A robotics laboratory studies how people walk, keep their balance and work beside a machine of their own size. It needs a full-size hydraulic humanoid robot, for use indoors on level floors. Walking sessions last up to an hour.

The robot must sense where its weight lies under each foot. Leaks in the legs should show without taking covers off. Its eyes carry cameras, and brows and mouth move; expression is studied with the face open, while for visitors the head is closed. Fingers needn't move, since loads are laid in the hands or strapped to them.

The laboratory has an overhead frame to hang the robot from, and a power unit with tank, filter, cooler and dump valve. Oil and electricity come by tether. Losing either must not drop the robot on anyone, and a stop control is wanted on its body.

This is a premium product: performance comes before cost. The maker is a small builder of research machines. It has printing, welding, grinding, sheet work, board assembly, thermoforming and CNC machining, and regular suppliers of castings, plating, mouldings, forgings and standard parts.

| Target | Value |
|---|---|
| Yearly volume | 2 |
| Standing height | 1.6 to 2.0 m |
| Mass | 140 kg at most |
| Body axes, hydraulic | 36 |
| Head axes, electric | 15 |
| Payload | 5 kg in each hand |
| Hardest foot load | rises on the ball of one foot, hands empty |
| Stride of two steps | 2 s at most |
| Hip swing forward | 50° or more |
| Knee bend | 90° or more |
| Elbow bend | 100° or more |
| Oil supply | ISO VG 32, 210 bar, 30 l/min |
| Electric supply | 48 V, 290 W |

**Design reasoning**

**What the body has to hold**

1. **Mass and pressure.** I budget 125 kg, or 1226 N on one foot. Actuators are sized at 100 bar, and the supply's 210 bar is kept for short peaks.
   - Heel lift: the toe's contact runs from 148 to 175 mm ahead of the ankle, so the ankle needs from 1226 × 0.148 = 181 to 1226 × 0.175 = 215 N m.
   - Standing on the tread's edge: 1226 × 0.0525 = 64 N m in ankle roll.
   - One-leg stance: at most 1226 × 0.106 = 130 N m in hip roll.
   - Payload: 5 kg held 342 mm from the elbow takes 17 N m there.

2. **Sharing out 36 axes.** Each leg has three at the hip, one at the knee, three at the ankle and one at the toe. Each arm has a girdle, three at the shoulder, one at the elbow and three at the wrist. Waist and thorax have four. The head's 15 go to neck (4), eyes (3), brows (4) and mouth (4).

**Three axes through one point**

3. **Hip, waist and shoulder.** A double-vane actuator turns a yoke. A cross in the yoke carries the limb, and two cylinders side by side work the other two axes. Three vanes in series would also give the torque, but each is 80 mm across, 58 mm long and about 1.9 kg of steel, and the outer two would have to swing round the joint on brackets. The two hip vanes stand back to back on a 14 mm keel, which sets the hip centres 212 mm apart.

4. **Torque there.** The vane gives 10 N/mm² × 30 × (28² − 15²) = 168 N m. With 80 kg above the hips, centred 350 mm up, a 30° lean takes 137 N m, so one hip can hold it. The 20 mm cylinders pull 2.0 kN each and give about 270 N m of hip roll in mid-range, against 130. At 168 N m the cross's pins carry 3.5 kN each, and bend at about 130 MPa where they enter the block.

5. **Knee and elbow.** One cylinder each, on a pin set off the hinge. The 25 mm knee cylinder straightens the leg with 170 N m in mid-travel, 101 when straight and 93 at 110°. The elbow lifts with 24 N m when straight and 28 at 120°.

**An ankle inside an 80 mm shank**

6. **Ropes for tilt.** Cylinders straight to the foot lose: their ball joints tilt 19° at most, and the foot rolls 20°. Instead a vane twists the shank, and four pistons above the ankle pull steel ropes. The 26 mm bores lie on a 23 mm radius, which leaves 4 mm of outer wall.

7. **Ankle torque.** A piston pulls 4.5 kN at 100 bar. On a wheel of 30 mm radius that gives 136 N m throughout the pitch travel. Heel lift therefore takes 139 to 163 bar, with 5 bar of return pressure counted; the controller allows 165 bar. Roll gives 72 N m with the foot level, or 69 after return pressure, against 64; the smaller lever of a tilted foot must still be worked out.

8. **Two thin falls.** Heel lift puts 6 to 7.2 kN on the pitch rope. One 4 mm rope would carry up to 48 % of its 15 kN strength; two falls carry 24 % each at most. A long life wants a wheel of 20 rope diameters, so a 40 mm radius, which is the shank's whole radius. I accept 15 diameters and treat the ropes as wearing parts.

9. **Feet that weigh.** A plate under the shoe touches only four load cells. The toe has its own tread ahead of its hinge, so its load can be worked out from the toe's and ankle's oil pressures. The toe cylinder presses down with 35 N m when flat and 45 when raised.

**Oil and signals across moving joints**

10. **Valves in the limbs.** With all valves in the pelvis, ten hoses would cross each hip for knee, ankle and toe alone. Ten small blocks spread over the body need only pressure and return there. They hold 36 servo valves and four blanking plates. At full speed the hip vane takes 2.7 l/min, and the knee and ankle under 4, from valves of 7 l/min.

11. **Sealing at 210 bar.** Cylinder pistons are ground 0.03 mm under their ground bores, and their rings are PTFE-capped, so that rubber isn't squeezed into the gap. Vane ends run 0.04 mm from the closures. Bronze rings ground to each actuator's measured gap keep them there.

12. **Tether and failure.** The couplings are ISO 16028 in two sizes, so the hoses can't be swapped. A relief valve opens the return if its hose is left off. The stop button cuts the head's servos and opens the power unit's dump valve. Brakes on 36 joints would be heavy, so the robot always works on two straps, from swivel eye bolts. A sudden catch doubles the load, so with both hands laden one strap alone would pull 2 × (125 + 10) = 270 kg, and slack adds more. Plain M10 eye bolts carry 230 kg in a straight pull, and less on the slant at which the straps leave the back. Each strap (not in the model yet) therefore needs a fall absorber for 140 kg, which tears open at 2 to 6 kN and is renewed after a catch. That caps the pull at 6000 / 9.81 = 612 kg, and the M12 swivels are rated 750 kg in any direction. On the worst slant the pull bends the 11 mm upper deck with 6 × √(23² + 49²) = 325 N m, or about 270 MPa in a strip 60 mm wide, which steel of 30 HRC bears. Slack is set to 100 mm at most; the laden robot, at 1.32 kN, then drops up to 1.32 × 100 / (2 − 1.32) = 194 mm further.

13. **Fifteen controllers**, one for each mechanism, are spread over body and head on one network. Three small boards make each stack.

**A head that opens**

14. The neck has four geared servos of 3.5 N m. At 12° of lean one holds 3.5 / (9.81 × 0.243 × sin 12°) = 7 kg, but with the trunk leaning 30° as well only 2.2 kg. The head must be weighed, and a heavier one needs a stronger pitch servo. Eleven 13 g servos move eyes, brows and mouth on one printed frame. The shell comes off in two halves.

**Making two a year**

- Frames, beams, valve blocks and cylinder barrels: 42CrMo4 bought at 30 HRC, milled or turned, then nickel-plated. Castings and forgings would need tooling for a handful of pieces. Most inside corners suit a 6 mm cutter.
- Ankle housings, and the wrists' plates, housings and forks: 7075 aluminium, to keep the limbs' ends light.
- Pull pistons, glands, cover nuts and thrust rings: phosphor bronze.
- Head, arm, waist, pelvis and shoe covers, and hands: PA12, powder printed with 2.5 mm walls.
- Leg and chest covers: 2 mm PETG, formed with 3° of draft. The leg covers are clear, so that leaks show.
- Shoe windows: 1 mm clear PETG, cut by laser, bent warm over the shoe's side and bonded in.
- Tread plates and rubber treads: cut flat by laser.
- Bought: valves, sensors, load cells, rope fittings, spherical bearings, lined bushes, servos, accumulator, hoses and screws.

**Assembly and service**

1. Wash the oil parts. Measure each vane actuator and grind its rings. Build cylinders and valve blocks on the bench, and each vane on the part that carries it.
2. Build the ankle and wrist blocks with their crosses and pitch ropes. Add feet and palms, then thread the roll ropes.
3. With the pelvis on a stand, build the hip and waist joints on it, from their vanes outward.
4. Add legs, chest, arms and head; the shoulder joints are built on their girdles.
5. Run pipes where nothing moves. Across joints, hang hoses and leads in bows longer than their ties ever lie apart.
6. Flush hoses and pipes before they are connected, test at low pressure, then fit the covers.
7. In service, ankle ropes are changed through holes in the tread and shank fork.

**Check against the brief**

- Volume of 2: met, with no dedicated moulds but those for the formed covers.
- Height: met, 1.80 m (hips at 392 + 392 + 72 = 856 mm, the crown 945 above).
- Mass: to be tested. The estimate is 108 kg without oil and hoses, within the 125 kg budget.
- Axes: met, 36 and 15.
- Payload: to be checked for loads strapped on; missed for loads laid in the hands until the wrists are changed. With the trunk upright, the worst elbow case is a straight arm 65° forward: 15 N m of 24, which leaves 9 for forearm and hand, and these must still be weighed.
- Rise on one foot: to be tested. By working, the ankle takes 139 bar with the weight at the back of the toe's contact and 163 at its front, of 165 allowed, so the margin is thin; if seal and rope friction take more than 2 bar, the limit must rise. At the front the toe needs 1226 × 0.035 = 43 N m, against 35 when flat, so its cylinder must be allowed about 125 bar.
- Stride: to be tested. I expect 1.7 s, with about half the 30 l/min lost to leakage.
- Hour-long session: not shown. It takes 3600 / 1.7 = 2100 strides, and the ropes' 5000 are assumed until some are run to failure on a rig. The laboratory's cooler must carry off up to 10.5 kW (30 l/min at 210 bar).
- Hip 65°, knee 110°, elbow 120°: met.
- Oil supply: pressure met; whether the flow is enough goes with the stride test.
- Electric supply: to be tested. Controllers and servos at their peaks take 90 + 110 + 46 = 246 W, so the converter must be 85 % efficient.
- Foot sensing and stop control: provided, but the toe's reading must be calibrated for seal friction.
- Cameras and opening face: provided. The shells' tapping screws wear in PA12, so threaded inserts must replace them.
- Visible leg leaks: met. Thigh and shank have clear covers. The toe cylinder lies inside the opaque shoe, so each shoe half has a clear window beside it, at the cost of two more pieces a foot. It is looked through with the toe flat, since the cap of a raised toe slides behind it.
- Loss of supply: open until the straps and their absorbers are added and the laboratory confirms that its frame bears 2 × 6 = 12 kN. The absorbers then keep a catch to 612 kg on eye bolts rated 750.

Trade-offs I accept:
- Ankle ropes are renewed every 5000 strides, about 2.4 hours of walking, if the rig bears that out.
- Without pressure vanes sink slowly, and feet and hands go limp.
- An even squat at 110° needs 613 × 0.392 × sin 55° = 197 N m a knee, twice the working torque, so deep squats are out.
- Two axes that share cylinders can't both reach their ends at once.
- The controller must keep chin from collar, thigh cover from pelvis cover, and arm cover from shoulder cap in extreme poses.
- The closed face hides brows and mouth.
Not accepted, and still open: the wrists twist only 45°, so the palms can't face straight up, and loads must be strapped on rather than laid in them. The wrist's top plate must sit one lobe further round its eight-lobed spline, which brings the palm up: 45 + 360 / 8 = 90°. The palms then can't turn downward, and forearm covers and hose bows must be worked out anew.

The model that follows still has wrists that stop halfway. The robot can't be released until they are put right.

design.py (build123d, millimetres) builds the pieces and their assembly, and ends with product, the parts list, where each made piece names the folder of its shop programs. Its other words: bodies: what moves as one, the first standing still; joins: how the copies of a body hold; joints: a tree, each at 0 in the pose drawn; loops: pins that close a linkage; couples: gears, screws, belts and cables; cables: drawn only; order: each copy with the way it comes from, and how far; show: about six seconds of the product at work; yearly: how many are made in a year; spec: the ratings, loads, sizes and flows of such a product; drives: what moves each axis; tools: tool points with their payload; balances: it walks, flies, swims or balances. Part 1 of 6:

FILE: design.py
"""HYDROiD, a full-size hydraulic humanoid: 36 hydraulic body axes and 15 electric head axes.

Each link has a frame of its own at its joint: x to the robot's left, y to its back, z up when it stands straight.
"""

import functools
import math
from collections import defaultdict
from contextlib import contextmanager
from types import SimpleNamespace as Sizes
from typing import NamedTuple

from build123d import *


X, Y, Z, O = Vector(1, 0, 0), Vector(0, 1, 0), Vector(0, 0, 1), Vector(0, 0, 0)
SIDES = {"left": 1, "right": -1}

# Skeleton
HIP_HEIGHT = 845.8
HIP_X = 106
WAIST_AT = Vector(0, 8, 189)  # from the middle of the hips
THORAX_Z = 165  # from the waist
GIRDLE_AT = Vector(85, 0, 85)  # from the thoracic hinge
GIRDLE_REACH = 157
TOE_AT = Vector(0, -140, -56)  # from the ankle
NECK_AT = Vector(0, 15, 200)  # from the thoracic hinge
NECK_ROLL_Z, NECK_YAW_Z, NOD_Z = 45, 98, 71  # each from the axis before
HEAD_AT = Vector(0, -15, 29)  # from the nod axis

# Ranges from straight standing; forward, outward and toes down count positive.
# Where two cylinders share two axes, a piston bottoms before both axes reach their ends at once
RANGES = {
    "hip pitch": (-35, 65), "hip yaw": (-15, 15), "hip roll": (-8, 20), "knee": (0, 110),
    "ankle yaw": (-45, 45), "ankle pitch": (-15, 45), "ankle roll": (-20, 20), "toe": (0, 60),
    "waist roll": (-15, 15), "waist yaw": (-15, 15), "waist pitch": (-15, 12), "thoracic": (-9.5, 9.5),
    "girdle": (-6, 6), "shoulder pitch": (-45, 65), "shoulder yaw": (-15, 15), "shoulder roll": (0, 35), "elbow": (0, 120),
    "wrist yaw": (-45, 45), "wrist pitch": (-25, 25), "wrist roll": (-20, 20),
    "neck pitch": (-10, 12), "neck roll": (-10, 10), "neck yaw": (-60, 60), "nod": (-12, 12),
    "eye tilt": (-20, 20), "eye pan": (-30, 30), "brow lift": (-12, 12), "brow tilt": (-20, 20),
    "jaw": (0, 15), "upper lip": (-8, 8), "lip corner": (-20, 20),
}
POSE = {
    "right hip pitch": 19, "right hip yaw": 1, "right hip roll": -1, "right knee": 2, "right ankle yaw": -3, "right ankle pitch": -7, "right ankle roll": 5,
    "left hip pitch": -4, "left hip yaw": -1, "left hip roll": 1, "left knee": 31, "left ankle yaw": 9, "left ankle pitch": -5, "left ankle roll": -6, "left toe": 30,
    "waist roll": -6, "waist yaw": 3, "waist pitch": 6, "neck yaw": 32, "neck roll": 6, "neck pitch": 2,
    "left shoulder pitch": 31, "left shoulder yaw": -9, "left shoulder roll": 8, "left elbow": 31, "left wrist roll": -8, "left wrist pitch": 3,
    "right shoulder pitch": -37, "right shoulder yaw": 2, "right shoulder roll": 15, "right elbow": 9,
}

# Oil, ISO VG 32, comes at the peak pressure from a power unit beside the robot. Each controller reads the pressures at its valves' work ports,
# and holds its actuators to their force at working pressure but for short peaks, such as the ankle's push-off
WORKING_BAR, PEAK_BAR = 100, 210
PORT = 5  # M5 oil ports
PASSAGE = 2.5
PORT_FLAT = 0.3  # for the sealing washer on a round cover
PORT_BOSS = Sizes(wall=6, half=5, band=0.2)  # milled from a collar on the barrel: the fitting's stud ends 2 short of the bore

# Fits and fasteners. 42CrMo4 is used as sold, at 30 HRC. Screws are class 12.9; threads in metal are set in threadlocker,
# and oil ports and their plugs in thread sealant
PLAY = 0.1  # at thrust faces
RUN = 0.04  # off a shaft that runs in an H7 bore
PRESS = 0.04  # on a shaft that is pressed into one, as u6
BOND = 0.025  # round a bearing that is bonded into one; the seat's and the ring's tolerance both come off the ring
LEAD, BUSH_LEAD = 0.5, 0.8  # lead-in chamfers
CORNER = 3.2  # inside corners that a 6 mm cutter leaves
PITCH = {2: 0.4, 2.5: 0.45, 3: 0.5, 4: 0.7, 5: 0.8, 6: 1, 8: 1.25, 10: 1.5, 12: 1.75}
CLEAR = {2: 2.4, 2.5: 2.9, 3: 3.4, 4: 4.5, 5: 5.5, 6: 6.6, 8: 9}
HEAD_D = {2: 3.8, 2.5: 4.5, 3: 5.5, 4: 7, 5: 8.5, 6: 10, 8: 13}  # ISO 4762
CORD, GLAND_DEPTH, GLAND_WIDTH = 1.5, 1.25, 2  # O-rings and their grooves; one that slides has a PTFE cap against extrusion
DOWEL = (5, 20)  # spring pins ISO 8752 locate the bolted frames and take their shear
MAGNET_D, MAGNET_T = 6, 2.5  # magnetised across
# Aluminium holders keep each magnet away from its steel shaft: a cup in a thick shaft, a stub on a thin one
MAGNET_CUP = Sizes(name="Magnet cup", proud=0, length=4.5, seat=10, depth=4.5)
MAGNET_STUB = Sizes(name="Magnet stub", proud=4, length=6.8, seat=4, depth=3, d=7.6, room=(13, 5))
SENSOR = Sizes(width=12, length=28, thick=4, near=12, far=18, screw=2.5, peg=2, pegs=((16, 4), (16, -4)))  # holes and pegs from the axis

# Flanged PTFE-lined bushes, and the trunnion that runs in most of them
PIVOT_BUSH = Sizes(bore=14, seat=16, length=12, flange=22, lip=1)
TRUNNION_SEAT_D, TRUNNION_SEAT = 12, 11
EAR_GAP = PLAY + PIVOT_BUSH.lip  # from a hub's face to its ear
EAR = PIVOT_BUSH.length - PIVOT_BUSH.lip

# Double-vane actuators: room and hub are radii; torque = pressure x width x (room^2 - hub^2)
VANE = Sizes(name="Vane", d=80, room=28, hub=15, width=30, lid=14, pilot=61, bolt=6, bolt_r=35, pin=(5, 24), lobes=(10, 10.4), drive=9.5, spigot=10, head=(22, 5),
             blade=7, stop=7.6, port_y=7, output=12.4, shim=44, bush=Sizes(bore=25, seat=28, length=10))
WRIST_VANE = Sizes(name="Wrist vane", d=60, room=20, hub=12, width=18, lid=14, pilot=45, bolt=4, bolt_r=26, pin=(3, 20), lobes=(8, 7.9), drive=6, spigot=8, head=(17, 3),
                   blade=6, stop=7, port_y=6, output=8.4, shim=36, bush=Sizes(bore=20, seat=23, length=10))
VANE_PILOT, VANE_FLAT, BUSH_SUNK = 4, 2, 0.3
# The blades' ends, the stator's floors and rims and each closure's face and shoulder are ground to 0.005, so that face and shoulder both seat
VANE_GAP, VANE_END = 0.1, 0.04  # at the blades' tips and ends: 0.9 l/min leaks past the ends at full load, and the valve makes it up
VANE_SEAL = Sizes(cord=2.5, width=3, depth=2.1)  # in each blade's tip and each abutment
# A bronze ring in each closure and a bronze shim under the output take the thrust. Each is ground to its measured gap less THRUST_PLAY,
# so that the blades run midway between the closures; the bushes carry no thrust
THRUST_T, SHIM_T, THRUST_PLAY = 1, 1.5, 0.01
THRUST_SEAT = THRUST_T + THRUST_PLAY - VANE_END
LOBE_R, LOBE_PLAY = 1.9, 0.01  # of the rotor's spline, whose lobes are (number, radius to their centres)
VANE_BOLTS = (60, 150, 240, 330)  # from the ports, so that two actuators fit back to back
VANE_PINS = (105, 285)  # these take the torque from the stator, through the rear closure, into the frame
VANE_SENSOR = 30  # the rear closure, turned over, has this angle under the ports
VANE_OUT = SHIM_T + THRUST_PLAY  # from the front closure to what the rotor drives

# Cylinder eyes, with the tilt that the barrel's allows: a spherical bearing ISO 12240 in the barrel, a rod end on the rod
EYE_6 = Sizes(tilt=13, pin=6, seat=14, ring=4, inner=6, sphere=10, head=20, eye=6.75, ball=12, ball_d=12.7, shank=15, stud=21)  # its rod end has a necked ball, for the shoulder's 17 degrees
EYE_8 = Sizes(tilt=15, pin=8, seat=16, ring=5, inner=8, sphere=13, head=24, eye=9, ball=12, ball_d=15.9, shank=17, stud=25)
EYE_10 = Sizes(tilt=12, pin=10, seat=19, ring=6, inner=9, sphere=16, head=28, eye=10.5, ball=14, ball_d=19, shank=19, stud=29)
# Double-acting cylinders
HIP_RAM = Sizes(barrel="Hip", gland="Hip", rod="Hip", bore=20, d=28, rod_d=12, stroke=49, piston=13, neck=11, extra=0, eye=EYE_8, ports=Y)
ELBOW_RAM = Sizes(**{**vars(HIP_RAM), "rod": "Elbow", "extra": 22})
KNEE_RAM = Sizes(barrel="Knee", gland="Knee", rod="Knee", bore=25, d=33, rod_d=14, stroke=59, piston=15, neck=14.5, extra=19.5, eye=EYE_10, ports=Y)
SHOULDER_RAM = Sizes(barrel="Shoulder", gland="Shoulder", rod="Shoulder", bore=16, d=23, rod_d=10, stroke=49, piston=13, neck=9, extra=6, eye=EYE_6, ports=X)
TOE_RAM = Sizes(**{**vars(SHOULDER_RAM), "barrel": "Toe", "rod": "Toe", "stroke": 25, "extra": 0})
RAM_FLOOR, GLAND_NOSE, GLAND_THREAD, GLAND_HEAD = 4, 5, 7, 3
GLAND_SEAL, GLAND_LAND = 1.6, 1.3  # the middle of the gland's O-ring from its nose, and how far the barrel's seat runs on behind the groove
GLAND_SEAT = GLAND_SEAL + GLAND_WIDTH / 2 + GLAND_LAND
RAM_PORT = 2.6  # from each end of the bore: the piston's seal stops short of it
RAM_RELIEF = 0.5  # the bore is so much wider from the front port on, so that the seal goes in past the port untouched
PISTON_FIT = 0.03  # off a piston, ground with its rod, in a bore ground to H6: the gap behind the seal is too narrow for the ring to enter
PISTON_SEAL_BACK = 0.2  # the seal lies so far behind the piston's middle, so that it stays in the close bore at both ends of the stroke

# Hip, waist and shoulder joints: x along the rotor, outward; the limb hangs along -z
CROSS = 18  # half of the cross block
CROSS_EAR_R = 13
VANE_FACE_X = -41
YOKE_HUB_R = 24
YOKE_NECK = Sizes(extra=3, wide_to=-47, narrow_from=-65)  # the hip yoke is thicker below its lower ear, and as wide as its hub
FORK_FLOOR = 36
FORK_BEVEL = (12, 9)  # across and up, under each ear of the hip's fork: barrels and banjos pass here when both axes are turned
HIP_JOINT = Sizes(ram=HIP_RAM, yoke_anchor=(-64, -86), limb_anchor=(61, -60), rod="Hip anchor rod", rod_d=18, tip=(14, 10), span=32, boss=13, web=12,
                  foot_z=-122, foot=(34, 27, 14), bolts=(26, 19), bolt=8)
SHOULDER_JOINT = Sizes(ram=SHOULDER_RAM, yoke_anchor=(-128, 50), limb_anchor=(20, 45), rod="Shoulder anchor rod", rod_d=14, tip=(11.6, 10), span=25, boss=11, web=9,
                       foot_z=-58, foot=(34, 34, 11), bolts=(28, 28), bolt=5)
CAP_SCREWS = (-34, -47)  # along the shoulder yoke's back

# Knee and elbow, with y toward the side that folds; lever and anchor are (y, z) from the hinge
KNEE = Sizes(name="Knee", ram=KNEE_RAM, vane=VANE, length=392, half=26, hub=18, lever=(25, -24), lobe=11, base=44, anchor=(-10, 177), ear=26, floor=-24, sweep=56)
ELBOW = Sizes(name="Elbow", ram=ELBOW_RAM, vane=WRIST_VANE, length=275, half=20, hub=14, lever=(15, -21), lobe=8, base=38, anchor=(-8, 156), ear=19, floor=-19, sweep=46)
CLEVIS_BASE = 9
THIGH_PLATE_D, THIGH_PLATE_T = 114, 14
THIGH_TOP_D, THIGH_END_D, THIGH_BACK = 108, 84, 18
THIGH_BOLTS, THIGH_DOWEL = (42, 20), 44
THIGH_SLOT = (22, 14, 14, 112)  # width at the top and at the bottom, start and end below the plate
THIGH_WINDOW = (20, 41, 18, 48)  # from and to across, start and end below the plate
THIGH_FLUTE = Sizes(d=8, depth=2, angle=70, ends=(60, 240))  # down each side: the angle from the front, the ends above the knee
THIGH_WELL = Sizes(d=6, y=-24, z=4, floor=31)  # in each cheek of the fork, ahead of the knee's axis
THIGH_BLOCK_Y = 8
THIGH_STACKS = (176, 138)  # controllers, above the knee
ARM_BEAM_D, ARM_FLANGE_D, ARM_FLANGE_T, ARM_BACK = 68, 88, 8, 14
ARM_STACKS = (176, 138)

# Shank and forearm: vane, top plate, spacer rods, mid plate, four-bore housing, cover and fork.
# circle is the radius to the bores, wheel that of the pitch rope on the circular plate, and falls the number of ropes side by side there.
# Of the ropes' fittings, swage is (diameter, length, across its flats, their length), ferrule is (diameter, length) and ball is (diameter, its seat's drill and depth);
# a swage passes a hole of size way. collar, on a pull rod, is (diameter, across its flats, length), and spacer_spigot is (diameter, length).
# Of the cross, roll_arms are front and rear, throat is (flare's radius, waist's height, mouth's height) and saddle is (half width, top, flanges' height).
# cap_turn clocks the bearing caps on their screws: at the wrist the pitch sensor's tail points up, clear of the hand's screw wells
ANKLE = Sizes(name="Ankle", hinge=KNEE, length=392, d=80, plate_d=80, lobe=(54, 11), rods=72, mid=10, housing=54, cover=16, port=5.5, pilot=18, tie=5, tie_r=34.5,
              spacers=((44.5, -14.5), (-44.5, -14.5), (0, 54)), spacer_af=16, spacer_screw=8, spacer_spigot=(11, 2), spacer_sunk=6.2, block_y=3,
              circle=23, bore=26, piston=14, ring=(23.34, 1.78), ring_depth=1.45, rod=10, socket=8, stud=6, nut=16, guide=(14, 12, 8), collar=(14, 12, 5),
              wheel=30, falls=2, cable=4, swage=(7.5, 36, 6, 6), ferrule=(9, 18), ball=(11, 11.5, 3), way=7.6,
              fork_bore=62, fork_end=72, fork_ring=12, ear=7, ear_r=20, arch=(14, 58), window=(13, 82),
              arm=8, narrow=10, wide=11.5, pitch_arm=24, roll_arms=(41, 53), roll_lever=16, roll_anchor=23, throat=(20, -2.7, 11), saddle=(6.5, 22, 5), groove=5, slot_wall=4,
              plate_screw=9, pin=(5, 20), holder=MAGNET_CUP, cap_pilot=20, cap_r=15, cap_d=40, cap_screw=4, cap_turn=0,
              bush=Sizes(bore=12, seat=14, length=12, flange=20, lip=1))
WRIST = Sizes(name="Wrist", hinge=ELBOW, length=262, d=60, plate_d=80, lobe=None, rods=66, mid=7, housing=32, cover=14, port=4.5, pilot=12, tie=4, tie_r=25.7,
              spacers=((31.5, -14.5), (-31.5, -14.5), (31.5, 14.5), (-31.5, 14.5)), spacer_af=10, spacer_screw=5, spacer_spigot=(7, 1.5), spacer_sunk=0, block_y=0,
              circle=17, bore=14, piston=9, ring=(11.5, 1.5), ring_depth=GLAND_DEPTH, rod=7, socket=5, stud=4, nut=11, guide=(9.6, 8.5, 5), collar=(9.4, 8, 4),
              wheel=17, falls=1, cable=2.5, swage=(4.8, 24, 4, 4), ferrule=(5.5, 10), ball=(6.4, 6.6, 3.5), way=5,
              fork_bore=44, fork_end=54, fork_ring=9, ear=5, ear_r=15, arch=(13, 34), window=None,
              arm=5, narrow=5, wide=6.5, pitch_arm=17, roll_arms=(25, 25), roll_lever=12, roll_anchor=12, throat=(12, -0.6, 5), saddle=(4, 8, 3.5), groove=4, slot_wall=2,
              plate_screw=6.5, pin=(3, 10), holder=MAGNET_STUB, cap_pilot=15, cap_r=11, cap_d=37, cap_screw=3, cap_turn=-120,
              bush=Sizes(bore=8, seat=10, length=9.5, flange=15, lip=1))
# The ankle's pitch rope is endless, and hangs doubled over a pin in each pitch rod's fork. drop is from the rod's shank to the pin,
# sleeve from the pin to the sleeve that closes the eye, head is the pin's (diameter, thickness) and clip its E-clip's (groove, outside, thickness)
ROPE_FORK = Sizes(d=18, flats=11.4, gap=4.5, crotch=3.5, drop=13, pin=10, sleeve=20, head=(12, 1), clip=(8, 16, 1), access=14, access_pitch=-6)
PILOT_T, COVER_NUT_THREAD = 2, 6
CAP_ANGLES = (0, 120, 240)
CAP_HOLES = Sizes(d=2, r=13.5, angles=(30, 150))  # a pin spanner turns the ankle's cap out of its seat by these

# Foot and hand
SOLE_HALF, SOLE_BACK, SOLE_TOP, SOLE_BOTTOM, TREAD_T = 40.1, 72, -52, -62, 4
TREAD_PLATE = Sizes(gap=1, t=5, front=-121)  # as large as the shoe; it touches nothing but the four load cells
TREAD_TOP = SOLE_BOTTOM - TREAD_PLATE.gap - TREAD_PLATE.t
UPRIGHT_SUNK = 6.2
UPRIGHT_R, UPRIGHT_HALF, UPRIGHT_BOLT_X, UPRIGHT_DOWEL_X, UPRIGHT_BOLT_Y = 13, 27, 18, 7, (-53, 57)
TOE_HALF, TOE_EAR_R, TOE_LENGTH, TOE_T = 28, 12, 36, 10
TOE_RAM_AT, TOE_LEVER = (-65, -4), (-21, 10)  # (y, z) from the ankle, and from the toe hinge
TOE_SCREWS, TOE_BOSS = ((18, -26), (-18, -26)), Sizes(d=12, height=3, sunk=3)
TOE_TREAD = Sizes(back=-8, band=-18.5, front=-35, tongue=11)  # ahead of the hinge, so that the toe's and the ankle's oil pressures give its load
SHOE_SCREWS = (30, -100)  # along the sole's edge
PALM_TOP, PALM_T, PALM_HALF, PALM_EAR_R, PALM_BOLT_X = -27, 8, 17, 10, 6
PALM_SIDE_SCREW = 14  # two screws through the palm's side keep the hand from swinging on the two at its edges
LOAD_CELL = Sizes(d=16, thread=5.5, t=7, button=7, screw=4, lead=3, at=((29, 46), (22, -110)))  # under heel and ball, on both sides
BUTTON_SCREW = Sizes(head=7.6, height=2.2, length=10)  # ISO 7380 M4
AMPLIFIER = Sizes(y=-24, size=(20, 20, 8), pitch=28)  # for a foot's four cells

# Pelvis, lumbar link and chest frame
KEEL_HALF, KEEL_R, KEEL_BACK = 7, 44, 66
PELVIS_DECK = Sizes(z=95, t=15, half=98, front=-106, back=82)
KEEL_BOLTS, BRACKET_BOLTS = (-30, 10, 50), (-28, 0, 28)
KEEL_DOWELS, BRACKET_DOWELS = (-10, 30), (-14, 14)
# The manifold on the keel's back; lines are the heights of pressure and return, each with two galleries across
MANIFOLD = Sizes(half=24, t=28, low=-12, high=80, lines=(4, 40), gallery_y=10.5, gallery_z=5.5, branch_x=14, screws=(58, 72), sunk=6)
# Flat-face nipples ISO 16028: size 10 for pressure and size 12 for return, so that the tether's hoses can't be swapped
COUPLING = Sizes(thread=16, pitch=1.5, stud=12, flats=27, hexagon=14, d=19.7, length=44, hole=37)
RETURN_COUPLING = Sizes(thread=18, pitch=1.5, stud=12, flats=30, hexagon=14, d=24.5, length=48)
CHECK_VALVE = Sizes(flats=27, length=34)  # in the return; its 5 bar of back pressure keep the idle ropes taut
RELIEF_VALVE = Sizes(thread=8, pitch=1, stud=6, flats=12, length=26)  # opens the return to the air if its hose is left off
BRACKET_T, BRACKET_R, WAIST_HOLES_R = 14, 42, 27
PELVIS_BLOCK_AT = (58, 28)
PELVIS_STACKS = ((70, -42), (-70, -42), (-70, 20))
ACCUMULATOR_Y, ACCUMULATOR_NECK, IMU_AT = -74, 9, (-28, 58)
ADAPTER = Sizes(d=22, flats=19, body=18, stud=16, thread=12, pitch=1.5, passage=3)  # hangs the accumulator under the deck, and has an M5 port above it
LUMBAR = Sizes(t=15, centre=38, wing=(112, 22), half=30, hub=16, lug=(78, -18), block_x=88, stack_x=-84)
CHEST_DECK = Sizes(low=30, high=129, t=11, half=72, front=-127, back=101, tab=14)
THORAX_EAR_BOLT, THORAX_EAR_DOWEL = 20, 8
THORAX_LUG = Sizes(z=116, r=8.5, t=10, half=15, bolt=10)
POST_X, FRONT_POST, BACK_POST = 57, (12, -127, -97), (22, 83, 101)  # width, from y, to y
GIRDLE_LEVER, GIRDLE_RAM_Y, GIRDLE_PLATE = 28, 91, 14
CHEST_STACKS = ((36, -92), (-36, -92))
HARNESS = Sizes(at=(46, 60), thread=12, hole=(64, 234, 16))  # two swivel eye bolts, and the straps' holes in the back cover, (x, z, r)
CONVERTER = Sizes(at=(0, -48), size=(96, 50, 22), pitch=106)

# Valve blocks: four faces for miniature servo valves, each with four ports on a circle of 12.2 and two screws
BLOCK = Sizes(half=17, deep=12, height=61, levels=(21, 47), port=4.3, outlet_y=6, inlet_z=6, gallery=4, gallery_x=6.2, screws=(12.5, 8.5), feet=((11, 7), (-11, -7)))
VALVE = Sizes(width=32, height=24, base=13, cap=(18, 20, 13))
BLANK_T, BLANK_SEAL = 5, 4
BANJO = Sizes(d=8, height=7, stud=4)

# Controllers: three boards on standoffs
BOARD = Sizes(length=52, width=34, t=1.6, holes=46, first=6, gap=8, rows=(10, -10), plug=5, inlet=-14,
              sockets=(("serial", -20.5), ("valve", -11.5), ("angle", -3), ("valve", 5.5), ("angle", 14), ("serial", 21.5)))

# Head drives
SERVO = Sizes(tail=44.8, nose=13.7, half=16.8, deep=44, horn=2.6, horn_d=26, horn_holes=11, holes=12, screw=2.5)
NECK_PLATE, NOD_ARM = 4, 6
MAST_D = 16
MICRO = Sizes(length=22.8, width=12.2, axis=6.1, up=6.8, down=15.9, ears=32.3, ear_t=2.5, holes=27.8, collar=4, spline=4.8, spline_h=3)
# The servos' splines press their own teeth into the printed hubs; both are drawn plain
SEAT_T, HUB_D, HUB_T = 5, 10, 4.5
BULKHEAD = Sizes(y=-20, t=4, r=86, screws=((74, 0), (-74, 0), (0, 78)), back=((66, 34), (-66, 34)), post=24, stack=32)
SERVO_BOARD = Sizes(z=62, size=(52, 20, 10), pitch=60)
LIP_REACH = 40
EYE_AT, EYE_SEAT_Z = Vector(48, -72, 10), -30
BROW_AT, BROW_TIP = Vector(20, -44, 58), Vector(26, -22, 0)
JAW_AT, LIP_AT, CORNER_AT = Vector(4, -46, -66), Vector(4, -46, -40), Vector(50, -42, -62)
CAMERA = Sizes(side=20, deep=12, lens=14, lens_l=14)
NECK_BASE_BOLT = 31

# Where the covers are fixed
THIGH_POST_Z, THIGH_POST_X, SHANK_POST_X = 110, 28, 9
THIGH_POSTS = Sizes(top=20, front=12, back=35, seat=1)  # standoff lengths, and the spot face under the front one
CHEST_POSTS, CHEST_POST_Z = Sizes(front=(45, 27), back=(12, 10)), 62  # lower and upper standoff lengths
COLLAR_FEET = (-14, 50)
ARM_COVER_Z, ARM_COVER_ANGLES = (80, 180), (200, 340)
FOREARM_COVER_ANGLES = (65, 115, 245, 295)
PELVIS_COVER_X, WAIST_COVER_X, BELLY_COVER_X, CHEST_COVER_X = 42, 18, 104, 36
PANEL = Sizes(x=38, z=66, y=112, t=3, hole=22, button=30, plug=22)  # stop button and tether plug

# Skins. Rows are (z, half width, front, back), with a shift outward for the thigh; n says how full the section is, 2 for an ellipse.
# cone is the slope of the screws' recesses in a formed cover
FORMED_WALL, PRINTED_WALL, SEAM, DRAFT = 2, 2.5, 0.25, 3
FORMED_SEAT = 2.25  # the sheet is drawn least under the screws
CHEST_SKIN = Sizes(n=2.8, cone=30, rows=[(-75, 152, 136, 119), (-28, 165, 160, 120), (28, 178, 176, 121), (85, 190, 180, 121), (135, 196, 163, 117),
                                         (178, 187, 128, 112), (216, 146, 87, 99), (245, 98, 61, 87), (264, 63, 48, 80)])
CHEST_NECK_Z = 261
CHEST_ARCH, ARM_HOLE = Sizes(peak=33, r=50, half=182, low=-106), Sizes(r=80, swing=10, x=120)
BELLY_SKIN = Sizes(n=2.4, rows=[(12, 124, 133, 100), (58, 132, 142, 100), (110, 138, 148, 99), (155, 140, 150, 98), (196, 135, 145, 95)])
BELLY_SIDES = (32, 150)  # its lower and upper edge there
WAIST_SKIN = Sizes(n=2.8, half=112, front=119, back=84, top=26, boss=45, ribs=(58, 70, 82))
WAIST_DIP = Sizes(depth=9, start=35, full=65)  # in the back half's top edge, where the cylinders' eyes swing over it
PELVIS_SKIN = Sizes(n=2.4, rows=[(-104, 30, 36, 36), (-76, 58, 72, 68), (-28, 98, 104, 98), (32, 128, 122, 112), (98, 137, 128, 110), (158, 128, 124, 104)])
LEG_HOLE, LEG_RIM = ((15, -110), (22, -14, 80), (100, 95, 60), (150, 110)), (2, 7)  # a rim is (height, width)
PELVIS_DIP = Sizes(z=110, half=96)
THIGH_SKIN = Sizes(n=2.4, cone=40, rows=[(-350, 57, 58, 57, 0), (-235, 72, 72, 71, -3), (-125, 87, 82, 82, -4), (-35, 89, 83, 81, 0), (30, 80, 75, 73, 4), (80, 61, 57, 57, 9)])
THIGH_TOP_CUT = ((-131, -165), (-38, -90, 60), (72, 130))
SHANK_SKIN = Sizes(n=2.4, cone=40, rows=[(57, 45, 45, 45), (120, 50, 50, 57), (195, 59, 50, 72), (275, 59, 50, 74), (340, 55.5, 52, 68), (400, 55, 58, 58)])
KNEE_SCOOP, CALF_ENDS = (50, 63), (100, 352)  # the scoop's radius and depth
SHIN_CORNER = (20, 60)  # off the front cover's top corners, forward and down: they twist past the thigh when the knee is bent
ARM_SKIN = Sizes(n=2.3, rows=[(-267, 44, 44, 44), (-220, 48, 48, 49), (-150, 55, 58, 56), (-65, 57, 60, 60), (20, 56, 58, 58)])
ELBOW_SCOOP = ((-6, 0), (-12, 46, 30), (-56, 100), (-70, 100), (-70, 0))  # (y, z) from the elbow
FOREARM_SKIN = Sizes(n=2, rows=[(32, 39, 39, 39), (110, 48, 48, 48), (190, 52, 52, 52), (286, 50, 50, 50)])
FOREARM_SCOOP = ((-60, 26), (-25, 8, 16), (-17, -36, 20), (60, -68))  # (y, z) from the elbow; its sides twist past the upper arm when the elbow is bent
FOREARM_RIM, CUFF = (1.5, 6), (2, 7)
CAP = Sizes(r=77, inward=58, skirt=44, arch=((-90, -74), (-8, -66, 50), (44, -15, 60), (90, 4)), rim=(2.5, 7), rib=(6, 6))  # rib: thickness and depth
HAND_SKIN = Sizes(n=2.3, rows=[(-100, 13, 42, 42), (-72, 18, 45, 45), (-42, 31, 46, 46), (-16, 42, 48, 48), (6, 45, 49, 49)])
FINGERS = ((31, 10, 64), (10.5, 10.3, 72), (-10.5, 10, 67), (-31, 9, 54))  # across the hand, radius, length
FINGER_CURL = (10, 28)
THUMB = (((8, 34, -46), 14), ((20, 52, -80), 11.5), ((28, 50, -116), 9.5))  # joints and radii
SHOE_SKIN = Sizes(n=5, rows=[(-172, 51, -19), (-148, 51, -8), (-116, 51, -1), (-80, 51, 13), (-40, 51, 21), (2, 51, 18), (44, 51, 10), (86, 50, 0)])  # (y, half width, top)
SHOE = Sizes(heel=56, back=83, lean=0.13, welt=1.5, hole=(46, -47, 66, 30), flare=((-30, 0), (-9, 0), (41, 25)))
SHOE_WINDOW = Sizes(at=(-127, -78, -46, -24, 5), seat=1.1, ledge=3)  # beside the toe cylinder: from and to y, from and to z, corners
TOE_CAP = Sizes(r=43, half=47, corner=26, lip=64, notch=32, floor=2)
HEAD_SKIN = Sizes(crown=(0, 36, 112), flank=(-24, 4, 152), chin=(0, -66, 78))  # centres and radii of its three arcs
EAR_BUMP, NECK_HOLE = Sizes(x=130, r=17, z=(8, -24)), 46
EYE_OUTLINE = ((7, -60, 14), (86, -40, 76), (100, 63, 24), (9, 57, 56))
LENS = Sizes(proud=1.5, seat=1.2, ledge=3, play=0.04, bezel=(1, 3))
COLLAR = Sizes(low=(66, 262), top=(45, 295))  # (radius, z) from the thoracic hinge

# Hoses for 250 bar or more (bores 4, 3 and 2), steel pipe 3 x 0.5 where nothing moves, and leads
# Their M5 end fittings, whose elbows make the first and last bend, the plugs and the ties that hold them to the frames are left off
TRUNK, MAIN, HOSE, PIPE = *[{"d": d, "finish": "grey rubber"} for d in (8, 6, 5)], {"d": 3, "finish": "steel"}
# Each lead is one sheath round all its cores: six for a valve with its pressure sensors, three for an angle sensor or a servo
BUS, LEAD_WIRE = {"d": 4, "finish": "dark grey rubber"}, {"d": 2, "finish": "grey rubber"}

# Bought parts
NUTS = {3: (5.5, 2.4), 4: (7, 3.2), 6: (10, 5.2)}  # across flats, height
STANDOFF_STUD = {3: 5, 4: 6}
INSERT = Sizes(d=4.6, length=5.7, thread=3)
SCREW_LENGTHS = (4, 5, 6, 8, 10, 12, 14, 16, 18, 20, 25, 30, 35, 40, 45, 50, 55, 60, 65, 70, 80, 90)
SET_SCREW_LENGTHS = (10, 12, 16, 20, 25, 30)
IMU_SIZE, IMU_PITCH, MODULE_EAR = (20, 20, 10), 28, 2


# ---------------------------------------------------------------- features

route_cards = {}  # for each piece: its turned profile, its shape before drilling, its holes and its threads
_card = None


def piece(make):
    """Builds a piece once and keeps its route card."""
    built = {}

    @functools.wraps(make)
    def once(*sizes):
        global _card
        if repr(sizes) not in built:
            _card = Sizes(profile=None, blank=None, holes=[], threads=[])
            built[repr(sizes)] = part = make(*sizes)
            route_cards[id(part)] = _card
        return built[repr(sizes)]

    return once


def polar(r, degrees):
    return r * math.cos(math.radians(degrees)), r * math.sin(math.radians(degrees))


def four(u, v):
    return [(u, v), (-u, v), (-u, -v), (u, -v)]


def pair(u, v=0):
    return [(u, v), (-u, v)]


def joined(runs):
    """The face inside runs of one point, two (a line) or three (an arc), joined by lines."""
    edges = []
    for run, following in zip(runs, runs[1:] + runs[:1]):
        if len(run) > 1:
            edges.append(Edge.make_three_point_arc(*run) if len(run) == 3 else Edge.make_line(*run))
        if (run[-1] - following[0]).length > 1e-6:
            edges.append(Edge.make_line(run[-1], following[0]))
    return Face(Wire(edges))


def corners(*points):
    """A polygon of (u, v); a third number rounds that corner, or chamfers it if negative."""
    spots, runs = [Vector(p[0], p[1]) for p in points], []
    for k, (point, spot) in enumerate(zip(points, spots)):
        size = point[2] if len(point) > 2 else 0
        back, ahead = (spots[k - 1] - spot).normalized(), (spots[(k + 1) % len(spots)] - spot).normalized()
        if size > 0:
            half = math.radians(back.get_angle(ahead)) / 2
            crown = spot + (back + ahead).normalized() * (size / math.sin(half) - size)
            runs.append([spot + back * (size / math.tan(half)), crown, spot + ahead * (size / math.tan(half))])
        else:
            runs.append([spot - back * size, spot - ahead * size] if size else [spot])
    return joined(runs)


def belt(*circles):
    """The outline of a belt laid anticlockwise round circles (u, v, r)."""
    lie = [math.atan2(b[1] - a[1], b[0] - a[0]) - math.acos((a[2] - b[2]) / math.dist(a[:2], b[:2]))
           for a, b in zip(circles, circles[1:] + circles[:1])]
    runs = []
    for k, (u, v, r) in enumerate(circles):
        wrap = (lie[k] - lie[k - 1]) % math.tau
        runs.append([Vector(u, v) + Vector(*polar(r, math.degrees(lie[k - 1] + wrap * t))) for t in ((0, 0.5, 1) if r else (0,))])
    return joined(runs)


def oblong(u0, u1, v0, v1, r=0):
    (u0, u1), (v0, v1) = sorted((u0, u1)), sorted((v0, v1))
    return corners((u0, v0, r), (u1, v0, r), (u1, v1, r), (u0, v1, r))


def hexagon(flats):
    return corners(*[polar(flats / math.sqrt(3), 60 * k) for k in range(6)])


def disc(r, u=0, v=0):
    return Face(Wire.make_circle(r, Plane((u, v, 0))))


def blended(r, first, *others):
    """Outlines as one, with its inside corners rounded for the cutter."""
    face = (first + list(others)).face()
    hollow = [v for v in face.vertices() if sum(face.is_inside(Vector(v) + Vector(*polar(0.5, angle))) for angle in range(1, 360, 4)) > 46]
    return face.fillet_2d(r, hollow)


def pad(axis, outlines, start, end, mode=Mode.ADD):
    """Extrudes outlines along "x" (drawn in y, z), "y" (in x, z) or "z" (in x, y)."""
    low, high = sorted((start, end))
    plane = {"x": Plane.YZ.offset(low), "y": Plane.XZ.offset(-high), "z": Plane.XY.offset(low)}[axis]
    with BuildSketch(plane) as sketch:
        add(outlines)
    extrude(sketch.sketch, high - low, dir=plane.z_dir, mode=mode)


def cut(axis, outlines, start=-500, end=500):
    pad(axis, outlines, start, end, Mode.SUBTRACT)


def trim(axis, outlines):
    pad(axis, outlines, -500, 500, Mode.INTERSECT)


def flats(across, start, end):
    """Two spanner flats that look along x."""
    cut("z", [oblong(side * across / 2, side * 50, -50, 50) for side in (1, -1)], start, end)


def turned(*profile, less=None):
    """Revolves a profile of (radius, z) about z; less are outlines that are left out of it."""
    _card.profile = (corners(*profile) - less).face() if less else corners(*profile)
    with BuildSketch(Plane.XZ) as sketch:
        add(_card.profile)
    revolve(sketch.sketch, Axis.Z)


def groove(r, floor, z, way=1, width=GLAND_WIDTH):
    """The corners of a groove about z in a profile that runs up (way 1) or down (-1)."""
    return [(r, z - way * width / 2), (floor, z - way * width / 2), (floor, z + way * width / 2), (r, z + way * width / 2)]


def tapped(male, d, start, end, pitch=None):
    """A thread, from its open end."""
    return {"male": male, "d": d, "pitch": pitch or PITCH[d], "from": list(start), "to": list(end)}


def thread(plan):
    _card.threads.append(plan)


def sink(mouths, along, profile, **hole):
    """Cuts a hole's profile of (radius, depth) at each mouth, and notes it on the route card."""
    part = BuildPart._get_context()
    _card.blank = _card.blank or part.part
    tool = Solid.revolve(Plane.XZ * corners((0, 0), *profile), 360, Axis.Z)
    add([Plane(mouth, z_dir=along).location * tool for mouth in mouths], mode=Mode.SUBTRACT)
    _card.holes += [Sizes(at=Vector(mouth), along=Vector(along).normalized(), **hole) for mouth in mouths]


def drill(mouths, along, d, depth, blind=False):
    sink(mouths, along, [(d / 2, 0), (d / 2, depth), (0, depth + 0.3 * d * blind)], kind="drill", d=d, depth=depth, blind=blind)


def spot(mouths, along, d, depth):
    """Flat-bottomed holes: counterbores and magnet seats."""
    sink(mouths, along, [(d / 2, 0), (d / 2, depth), (0, depth)], kind="spot", d=d, depth=depth, blind=True)


def ream(mouths, along, d, depth, lead=LEAD):
    """H7 through holes with a lead-in at the mouth."""
    mouth = [(d / 2 + lead, 0), (d / 2, lead)] if lead else [(d / 2, 0)]
    sink(mouths, along, [*mouth, (d / 2, depth), (0, depth)], kind="ream", d=d, depth=depth, blind=False, lead=lead)


def tap(mouths, along, d, depth, blind=True, pitch=None):
    pitch = pitch or PITCH[d]
    core, deep = d - pitch, depth + 2 * pitch * blind
    floor = [(core / 2, depth), (core / 2, deep), (0, deep + 0.3 * core)] if blind else [(0, depth)]
    sink(mouths, along, [(d / 2, 0), (d / 2, depth), *floor], kind="tap", d=d, depth=depth, blind=blind, pitch=pitch)


def seat_thread(mouths, along, d, depth, floor):
    """Flat-bottomed holes with a thread of pitch 1, for what is screwed down on to the floor."""
    sink(mouths, along, [(d / 2, 0), (d / 2, depth), (d / 2 - 0.5, depth), (d / 2 - 0.5, floor), (0, floor)], kind="flat tap", d=d, depth=depth, blind=True, pitch=1)


def screw_holes(mouths, along, d, depth, sunk=0):
    """Clearance holes for screws of size d, with their heads sunk so deep."""
    if sunk:
        spot(mouths, along, HEAD_D[d] + 1, sunk)
    drill([Vector(mouth) + Vector(along) * sunk for mouth in mouths], along, CLEAR[d], depth - sunk)


def bush_seat(mouth, along, d, depth):
    """An ear's bore. Its bush is pressed in from the far end, where a back-chamfering tool cuts the lead-in."""
    ream([mouth], along, d, depth)
    sink([Vector(mouth) + along * depth], -along, [(d / 2 + BUSH_LEAD, 0), (d / 2, BUSH_LEAD), (0, BUSH_LEAD)],
         kind="back lead-in", d=d, depth=BUSH_LEAD, blind=False, lead=BUSH_LEAD)


def dowel_holes(mouths, along, through=0):
    """For half of a spring pin each, or through a plate of thickness `through`."""
    drill(mouths, along, DOWEL[0], through or DOWEL[1] / 2 + 0.5, blind=not through)


def sensor_holes(at, out, tail, hole=SENSOR.far, through=0):
    """For an angle sensor's screw and its two pegs; `at` is where the axis leaves the face."""
    place = aim(at, out, tail)
    tap([(place * Pos(hole, 0)).position], -out, SENSOR.screw, through or 5, blind=not through)
    drill([(place * Pos(peg)).position for peg in SENSOR.pegs], -out, SENSOR.peg, SENSOR.peg + 0.5, blind=True)


def holder_seat(holder, face, out):
    """`face` is where the magnet's face lies."""
    spot([Vector(face) - out * holder.proud], -out, holder.seat, holder.depth)


def at_z(points, z):
    return [(u, v, z) for u, v in points]


def aim(at, z, x=None):
    return Plane(at, x_dir=x, z_dir=z).location


def turn(axis, degrees):
    return Location((0, 0, 0), tuple(axis), degrees)


# ---------------------------------------------------------------- vane actuators: z along the shaft, 0 at the front closure, ports toward x

def vane_length(v):
    return v.width + 2 * v.lid


def vane_pins(v):
    return [polar(v.bolt_r, angle) for angle in VANE_PINS]


def vane_seat(v, place, along, thick, depth=0):
    """The holes for bolts and pins in the plate that carries the actuator at `place`; the threads go through, unless they have a depth."""
    back = place * Pos(0, 0, -vane_length(v))
    tap([(back * Pos(polar(v.bolt_r, angle))).position for angle in VANE_BOLTS], along, v.bolt, depth or thick, blind=bool(depth))
    drill([(back * Pos(pin)).position for pin in vane_pins(v)], along, v.pin[0], thick)


def vane_port(v, side):
    return Vector(v.d / 2 - VANE_FLAT, side * v.port_y, -v.lid - v.width / 2)


def spline(v, first, grow=0):
    """Round lobes, with a crest at the angle `first`; crests and valleys have one radius."""
    count, r = v.lobes
    along, across = polar(r, 180 / count)
    centres = [Vector(*polar(along + math.sqrt(4 * LOBE_R ** 2 - across ** 2) if k % 2 else r, first + k * 180 / count)) for k in range(2 * count)]
    runs = []
    for k, centre in enumerate(centres):
        way = -1 if k % 2 else 1
        spokes = (centres[k - 1] - centre, centre * way, centres[(k + 1) % len(centres)] - centre)
        runs.append([centre + spoke.normalized() * (LOBE_R + way * grow) for spoke in spokes])
    return joined(runs)


def drive_socket(v):
    return spline(v, 90)


def abutment_grooves(v):
    """Both are broached in one stroke: its width and height."""
    return 2 * (v.hub + VANE_SEAL.depth), VANE_SEAL.width


@piece
def make_stator(v):
    end, r = v.width / 2 + VANE_PILOT, v.d / 2
    with BuildPart() as stator:
        turned((v.hub, -v.width / 2), (v.pilot / 2, -v.width / 2), (v.pilot / 2, -end, -LEAD), (r, -end, -LEAD),
               (r, end, -LEAD), (v.pilot / 2, end, -LEAD), (v.pilot / 2, v.width / 2), (v.hub, v.width / 2))
        with BuildSketch() as chambers:  # two chambers between the abutments
            Circle(v.room)
            Rectangle(v.d, v.stop, mode=Mode.SUBTRACT)
            fillet(chambers.vertices(), CORNER)
        extrude(amount=end, both=True, mode=Mode.SUBTRACT)
        cut("z", oblong(r - VANE_FLAT, r + 1, -r, r))
        screw_holes(at_z([polar(v.bolt_r, angle) for angle in VANE_BOLTS], end), -Z, v.bolt, 2 * end)
        ports = [(r - VANE_FLAT, side * v.port_y, 0) for side in (1, -1)]
        tap(ports, -X, PORT, BANJO.stud + 1)
        drill(ports, -X, PASSAGE, r - VANE_FLAT - v.room + 4)
        drill(at_z(vane_pins(v), -end), Z, v.pin[0], (v.pin[1] - v.lid + VANE_PILOT) / 2 + 0.5, blind=True)
        with BuildSketch():
            Rectangle(*abutment_grooves(v))
        extrude(amount=end, both=True, mode=Mode.SUBTRACT)
    return stator.part


@piece
def make_closure(v):
    land, pilot, r = v.lid - v.bush.length - BUSH_SUNK, (v.pilot - RUN) / 2, v.d / 2
    bore = (v.bush.bore + PLAY) / 2  # the bush carries the rotor, and only the seal touches here
    with BuildPart() as closure:
        turned((bore, THRUST_SEAT, -0.2), (v.hub, THRUST_SEAT), (v.hub, 0), (pilot, 0, -0.3), *groove(pilot, v.pilot / 2 - GLAND_DEPTH, VANE_PILOT / 2),
               (pilot, VANE_PILOT), (r, VANE_PILOT, -LEAD), (r, v.lid, -LEAD),
               (v.bush.seat / 2, v.lid, -LEAD), (v.bush.seat / 2, land), (bore, land))
        notch = HEAD_D[v.bolt] / 2 + 0.7
        cut("z", [belt((*polar(v.bolt_r, angle), notch), (*polar(r + notch, angle), notch)) for angle in VANE_BOLTS], v.lid - v.bolt - 0.5, v.lid)
        screw_holes(at_z([polar(v.bolt_r, angle) for angle in VANE_BOLTS], v.lid - v.bolt - 0.5), -Z, v.bolt, v.lid - v.bolt - 0.5 - VANE_PILOT)
        drill(at_z(vane_pins(v), v.lid), -Z, v.pin[0], v.lid - VANE_PILOT)
        sensor_holes(Z * v.lid, Z, polar(1, VANE_SENSOR))
    return closure.part


def rotor_thread(v):
    return tapped(False, v.spigot + 2, Z * (VANE_OUT + v.drive - 0.5), Z * -5, 1)


def spigot_thread(v):
    return tapped(True, v.spigot + 2, Z * -3, Z * (VANE_OUT + v.drive - 0.5), 1)

@piece
def make_rotor(v):
    """A butterfly: shaft, hub and both blades are cut from one bar."""
    journal, hub, tip, bore = (v.bush.bore - RUN) / 2, v.hub - VANE_GAP, v.room - VANE_GAP, v.spigot / 2
    back, low, high, top = 0.5 - vane_length(v), -v.lid - v.width + VANE_END, -v.lid - VANE_END, VANE_OUT + v.drive - 0.5
    seal, crossings = v.bush.bore / 2 - GLAND_DEPTH, {side: side * v.width / 5 - v.lid - v.width / 2 for side in (1, -1)}
    room, deep = MAGNET_STUB.room
    root = math.degrees(math.asin((v.blade / 2 + CORNER) / (hub + CORNER)))  # from a blade's middle to the foot of its root fillet
    # Sloped reliefs let the spigot's seals pass the cross holes untouched
    reliefs = [point for z in crossings.values() for point in ((bore, z + 2.2), (bore + 0.4, z + 1.2), (bore + 0.4, z - 1.2), (bore, z - 2.2))]
    with BuildPart() as rotor:
        turned((bore, back + deep, -0.3), (room / 2, back + deep), (room / 2, back), (journal, back, -LEAD), *groove(journal, seal, -v.lid - v.width - 2),
               (journal, low), (tip, low), (tip, high), (journal, high), *groove(journal, seal, 2 - v.lid), (journal, top, -LEAD),
               (bore + 1, top), (bore + 1, -5), (bore + 0.5, -5), (bore + 0.5, -8), (bore, -9), *reliefs)
        thread(rotor_thread(v))
        cut("z", disc(v.room) - blended(CORNER, disc(hub), oblong(-v.blade / 2, v.blade / 2, -v.d, v.d)), low, high)
        cut("z", [oblong(-VANE_SEAL.width / 2, VANE_SEAL.width / 2, way * (tip - VANE_SEAL.depth), way * v.d) for way in (1, -1)])
        cut("z", disc(v.hub) - spline(v, 0, -LOBE_PLAY), VANE_OUT, top)
        for side, z in crossings.items():  # these join opposite chambers, by way of the spigot's two grooves
            for way in (1, -1):
                out = Vector(*polar(way, 90 - side * (root - 3)))
                drill([out * (hub + 1) + Z * z], -out, 2, hub - bore + 2)
    return rotor.part


@piece
def make_thrust_ring(v):
    bore, rim = v.bush.bore / 2 + PLAY, v.hub - RUN
    with BuildPart() as ring:
        turned((bore, 0), (rim, 0), (rim, THRUST_T), (bore, THRUST_T))
    return ring.part


@piece
def make_vane_shim(v):
    bore = v.bush.bore / 2 + PLAY
    with BuildPart() as shim:
        turned((bore, 0), (v.shim / 2, 0), (v.shim / 2, SHIM_T), (bore, SHIM_T))
    return shim.part


@piece
def make_magnet_holder(h):
    """From the magnet's face; it is bonded into its seat."""
    r = (h.seat - 2 * BOND) / 2
    head = [(r, -h.proud), (h.d / 2, -h.proud), (h.d / 2, 0)] if h.proud else [(r, 0)]
    with BuildPart() as holder:
        turned((0, -h.length), (r, -h.length, -0.3), *head, (0, 0))
        spot([O], -Z, MAGNET_D + 0.1, MAGNET_T)
    return holder.part


def spigot_seals(v):
    return [-v.lid - v.width / 2 + k * 0.4 * v.width for k in (-1, 0, 1)]


@piece
def make_spigot(v):
    """The grooved draw bolt that holds the output on the rotor's spline, joins opposite chambers and carries the sensor's magnet."""
    nose, shank, tip, head = (v.spigot - RUN) / 2, v.spigot / 2 + 1, 0.5 - vane_length(v) + MAGNET_STUB.proud, VANE_OUT + v.output
    low, middle, high = spigot_seals(v)
    seal, way, (across, height) = v.spigot / 2 - GLAND_DEPTH, v.spigot / 2 - 1, v.head
    corner = across / math.sqrt(3)
    with BuildPart() as spigot:
        turned((0, tip), (nose, tip, -0.3), *groove(nose, seal, low), *groove(nose, way, (low + middle) / 2, 1, PASSAGE),
               *groove(nose, seal, middle), *groove(nose, way, (middle + high) / 2, 1, PASSAGE), *groove(nose, seal, high),
               (nose, -3), (shank, -3, -0.8), *groove(shank, shank - 0.8, VANE_OUT + v.drive + 0.5), (shank, head),
               (corner - 0.2, head), (corner - 0.2, head + height, -LEAD), (0, head + height))
        thread(spigot_thread(v))
        trim("z", hexagon(across))
        holder_seat(MAGNET_STUB, Z * (0.5 - vane_length(v)), -Z)
    return spigot.part


# ---------------------------------------------------------------- cylinders: z from the barrel's eye toward the rod, the pins along x

def ram_bore(c):
    """Where the oil room begins and ends."""
    return c.neck + RAM_FLOOR, c.neck + RAM_FLOOR + c.piston + c.stroke


def ram_closed(c):
    return ram_bore(c)[1] + GLAND_NOSE + GLAND_THREAD + GLAND_HEAD + c.extra + c.eye.shank


def ram_ports(c):
    return [c.ports * (c.bore / 2 + PORT_BOSS.wall) + Z * z for z in (ram_bore(c)[0] + RAM_PORT, ram_bore(c)[1] - RAM_PORT)]


def barrel_thread(c):
    end = ram_bore(c)[1]
    return tapped(False, c.bore + 2, Z * (end + GLAND_NOSE + GLAND_THREAD), Z * (end + GLAND_SEAT + 2), 1)


def gland_thread(c):
    return tapped(True, c.bore + 2, Z * (GLAND_SEAT + 1.9), Z * (GLAND_NOSE + GLAND_THREAD - 2), 1)


def boss_ends(c):
    """Where the rear port's boss ends, and where the front one begins."""
    rear, front = ram_ports(c)
    return rear.Z + PORT_BOSS.half, front.Z - PORT_BOSS.half


@piece
def make_barrel(c):
    floor, end = ram_bore(c)
    mouth, eye, r, bore = end + GLAND_NOSE + GLAND_THREAD, c.eye.seat / 2 + 3, c.d / 2, c.bore / 2
    wide, seat, (rear, front), face = bore + RAM_RELIEF / 2, end + GLAND_SEAT, boss_ends(c), bore + PORT_BOSS.wall
    ring, last = round(math.hypot(face, PORT_BOSS.half) + 0.3, 1), front + 2 * PORT_BOSS.half
    boss = Rot(0, 0, -c.ports.get_angle(Y)) * belt((0, 0, r + PORT_BOSS.band), (PORT_BOSS.half, face, 0), (-PORT_BOSS.half, face, 0))
    with BuildPart() as barrel:
        turned((0, -eye), (eye, -eye, eye - 2), (eye, c.neck), (ring, c.neck), (ring, rear), (r, rear), (r, front), (ring, front), (ring, last), (r, last), (r, mouth, -0.3),
               (bore + 1, mouth), (bore + 1, seat + 2), (bore + 0.5, seat + 2), (bore + 0.5, seat + 0.5), (wide, seat),
               (wide, end - 2 * RAM_PORT + 0.2), (bore, end - 2 * RAM_PORT - 0.4), (bore, floor), (0, floor))
        thread(barrel_thread(c))
        cut("z", disc(ring + 1) - boss)
        cut("z", [oblong(side * c.eye.ring / 2, side * r, -r, r) for side in (1, -1)], -eye, c.neck)
        ream([(c.eye.ring / 2, 0, 0)], -X, c.eye.seat, c.eye.ring, 0.3)
        tap(ram_ports(c), -c.ports, PORT, PORT_BOSS.wall + 1, blind=False)
    return barrel.part


@piece
def make_gland(c):
    seat, start, top, bore = c.bore + RAM_RELIEF, gland_thread(c)["from"][2], GLAND_NOSE + GLAND_THREAD, c.rod_d / 2
    nose = (seat - RUN) / 2
    with BuildPart() as gland:
        turned((bore, 0, -0.3), (nose, 0, -0.2), *groove(nose, seat / 2 - GLAND_DEPTH, GLAND_SEAL), (nose, start),
               (c.bore / 2 + 1, start + 0.7), (c.bore / 2 + 1, top - 2), (c.bore / 2 + 0.2, top - 2), (c.bore / 2 + 0.2, top),
               (c.d / 2, top), (c.d / 2, top + GLAND_HEAD, -LEAD), (bore, top + GLAND_HEAD, -0.3), *groove(bore, bore + GLAND_DEPTH, top - 4, -1))
        thread(gland_thread(c))
        drill([(side * (c.d + c.rod_d) / 4, 0, top + GLAND_HEAD) for side in (1, -1)], -Z, 2, 1.5, blind=True)  # for a pin spanner
    return gland.part


@piece
def make_eye_pin(d, length):
    """It slides through the eye, and its last part is pressed into the near cheek."""
    free, tight, grip = (d - RUN) / 2, (d + PRESS) / 2, length - d + 1
    with BuildPart() as pin:
        turned((0, 0), (free, 0, -LEAD), (free, grip - 0.5), (tight, grip), (tight, length, -0.3), (0, length))
    return pin.part


def rod_length(c):
    return ram_closed(c) - ram_bore(c)[0] - c.eye.shank


def piston_seal(c):
    return c.piston / 2 - PISTON_SEAL_BACK


@piece
def make_piston_rod(c):
    piston, rod, end = (c.bore - PISTON_FIT) / 2, (c.rod_d - RUN) / 2, rod_length(c)
    with BuildPart() as piston_rod:
        turned((0, 0), (piston, 0, -1.5), *groove(piston, c.bore / 2 - GLAND_DEPTH, piston_seal(c)), (piston, c.piston, -1.5),
               (rod, c.piston), (rod, end, -LEAD), (0, end))
        tap([(0, 0, end)], -Z, c.eye.pin, c.eye.stud + 1.5)
    return piston_rod.part


# ---------------------------------------------------------------- hip, waist and shoulder joints

EAR_IN = CROSS + EAR_GAP
EAR_OUT = EAR_IN + EAR
YOKE_BACK = VANE_FACE_X + VANE_OUT
YOKE_FACE = YOKE_BACK + VANE.output


@piece
def make_trunnion():
    seat, journal, top = (TRUNNION_SEAT_D + PRESS) / 2, (PIVOT_BUSH.bore - RUN) / 2, PIVOT_BUSH.length - 0.2
    with BuildPart() as trunnion:
        turned((0, -TRUNNION_SEAT), (seat, -TRUNNION_SEAT, -LEAD), (seat, 0), (journal, 0), (journal, top, -LEAD), (0, top))
        holder_seat(MAGNET_CUP, Z * top, Z)
        tap([Z * top], -Z, 6, MAGNET_CUP.depth + 7)  # for a puller
    return trunnion.part


@piece
def make_cross_block():
    with BuildPart() as block:
        pad("z", corners(*[(u, v, -2) for u, v in four(CROSS, CROSS)]), -CROSS, CROSS)
        for way in (Y, -Y, Z, -Z):
            ream([way * CROSS], -way, TRUNNION_SEAT_D, CROSS)
    return block.part


@piece
def make_anchor_rod(j):
    """Thick where it leaves its seat, and slim at the tips, where the cylinders' eyes tilt."""
    r, pin, grip, (d, length) = (j.rod_d + PRESS) / 2, j.ram.eye.pin, j.web + 1, j.tip
    half = [(r, grip), (r - 0.2, grip + 1), (d / 2, j.span - length), (d / 2, j.span - 4), (pin / 2 + 1.5, j.span), (0, j.span)]
    with BuildPart() as rod:
        turned(*[(u, -z) for u, z in half[::-1]], *half)
        for side in (1, -1):
            tap([Z * side * j.span], Z * -side, pin, 2 * pin)
    return rod.part


def yoke_fork(j, half):
    """The back plate, the hub and the two ears that both yokes have, and their holes."""
    pad("x", blended(8.2, disc(YOKE_HUB_R), oblong(-CROSS_EAR_R, CROSS_EAR_R, -EAR_OUT, EAR_OUT)), YOKE_BACK, YOKE_FACE)
    ear = belt((0, 0, CROSS_EAR_R), (YOKE_BACK, CROSS_EAR_R, 0), (YOKE_BACK, -CROSS_EAR_R, 0))
    for side in (1, -1):
        pad("z", ear, side * EAR_IN, side * EAR_OUT)
    cut("x", drive_socket(VANE), YOKE_BACK, YOKE_BACK + VANE.drive)
    drill([(YOKE_BACK + VANE.drive, 0, 0)], X, VANE.spigot + 2.5, VANE.output - VANE.drive)
    for side in (1, -1):
        bush_seat(Z * side * EAR_OUT, Z * -side, PIVOT_BUSH.seat, EAR)
    ream([(j.yoke_anchor[0], half, j.yoke_anchor[1])], -Y, j.rod_d, 2 * half)


@piece
def make_hip_yoke():
    j, n, wide = HIP_JOINT, YOKE_NECK, YOKE_HUB_R
    (x, z), clear, face = j.yoke_anchor, -VANE.d / 2 - 3, YOKE_FACE + n.extra
    with BuildPart() as yoke:
        arm = belt((x, z, j.boss), (face - 12, z + 24, 12), (face, clear, 0), (YOKE_BACK, clear, 0))
        pad("y", blended(8.2, arm, oblong(YOKE_BACK, face, clear, -EAR_IN)), -wide, wide)
        for side in (1, -1):
            cut("x", corners(*[(side * y, *rest) for y, *rest in ((wide, n.wide_to), (CROSS_EAR_R, n.narrow_from, 20), (CROSS_EAR_R, -120), (wide, -120))][::side]))
        pad("x", oblong(-wide, wide, -EAR_IN, 0), YOKE_BACK, YOKE_FACE)
        yoke_fork(j, CROSS_EAR_R)
        sensor_holes(Z * EAR_OUT, Z, -X)
    return yoke.part


@piece
def make_shoulder_yoke():
    j = SHOULDER_JOINT
    (x, z), top, under = j.yoke_anchor, j.yoke_anchor[1] + j.boss, VANE.d / 2 + 1
    with BuildPart() as yoke:
        pad("y", corners((YOKE_FACE, EAR_OUT), (YOKE_FACE, top, 4), (x - j.boss, top, j.boss), (x - j.boss, under, z - under),
                         (YOKE_BACK, under), (YOKE_BACK, EAR_OUT)), -j.web, j.web)
        yoke_fork(j, j.web)
        sensor_holes(Z * -EAR_OUT, -Z, -X, SENSOR.near)
        tap([(u, 0, top) for u in CAP_SCREWS], -Z, 3, 7)
    return yoke.part


def interface_holes(j, half):
    for side in (1, -1):
        bush_seat(Y * side * EAR_OUT, Y * -side, PIVOT_BUSH.seat, EAR)
        sensor_holes(Y * side * EAR_OUT, Y * side, -Z)
    ream([(j.limb_anchor[0], half, j.limb_anchor[1])], -Y, j.rod_d, 2 * half)
    tap(at_z(four(*j.bolts), j.foot_z), Z, j.bolt, j.foot[2], blind=False)
    dowel_holes(at_z(pair(j.bolts[0]), j.foot_z), Z, 0 if j is HIP_JOINT else j.foot[2])
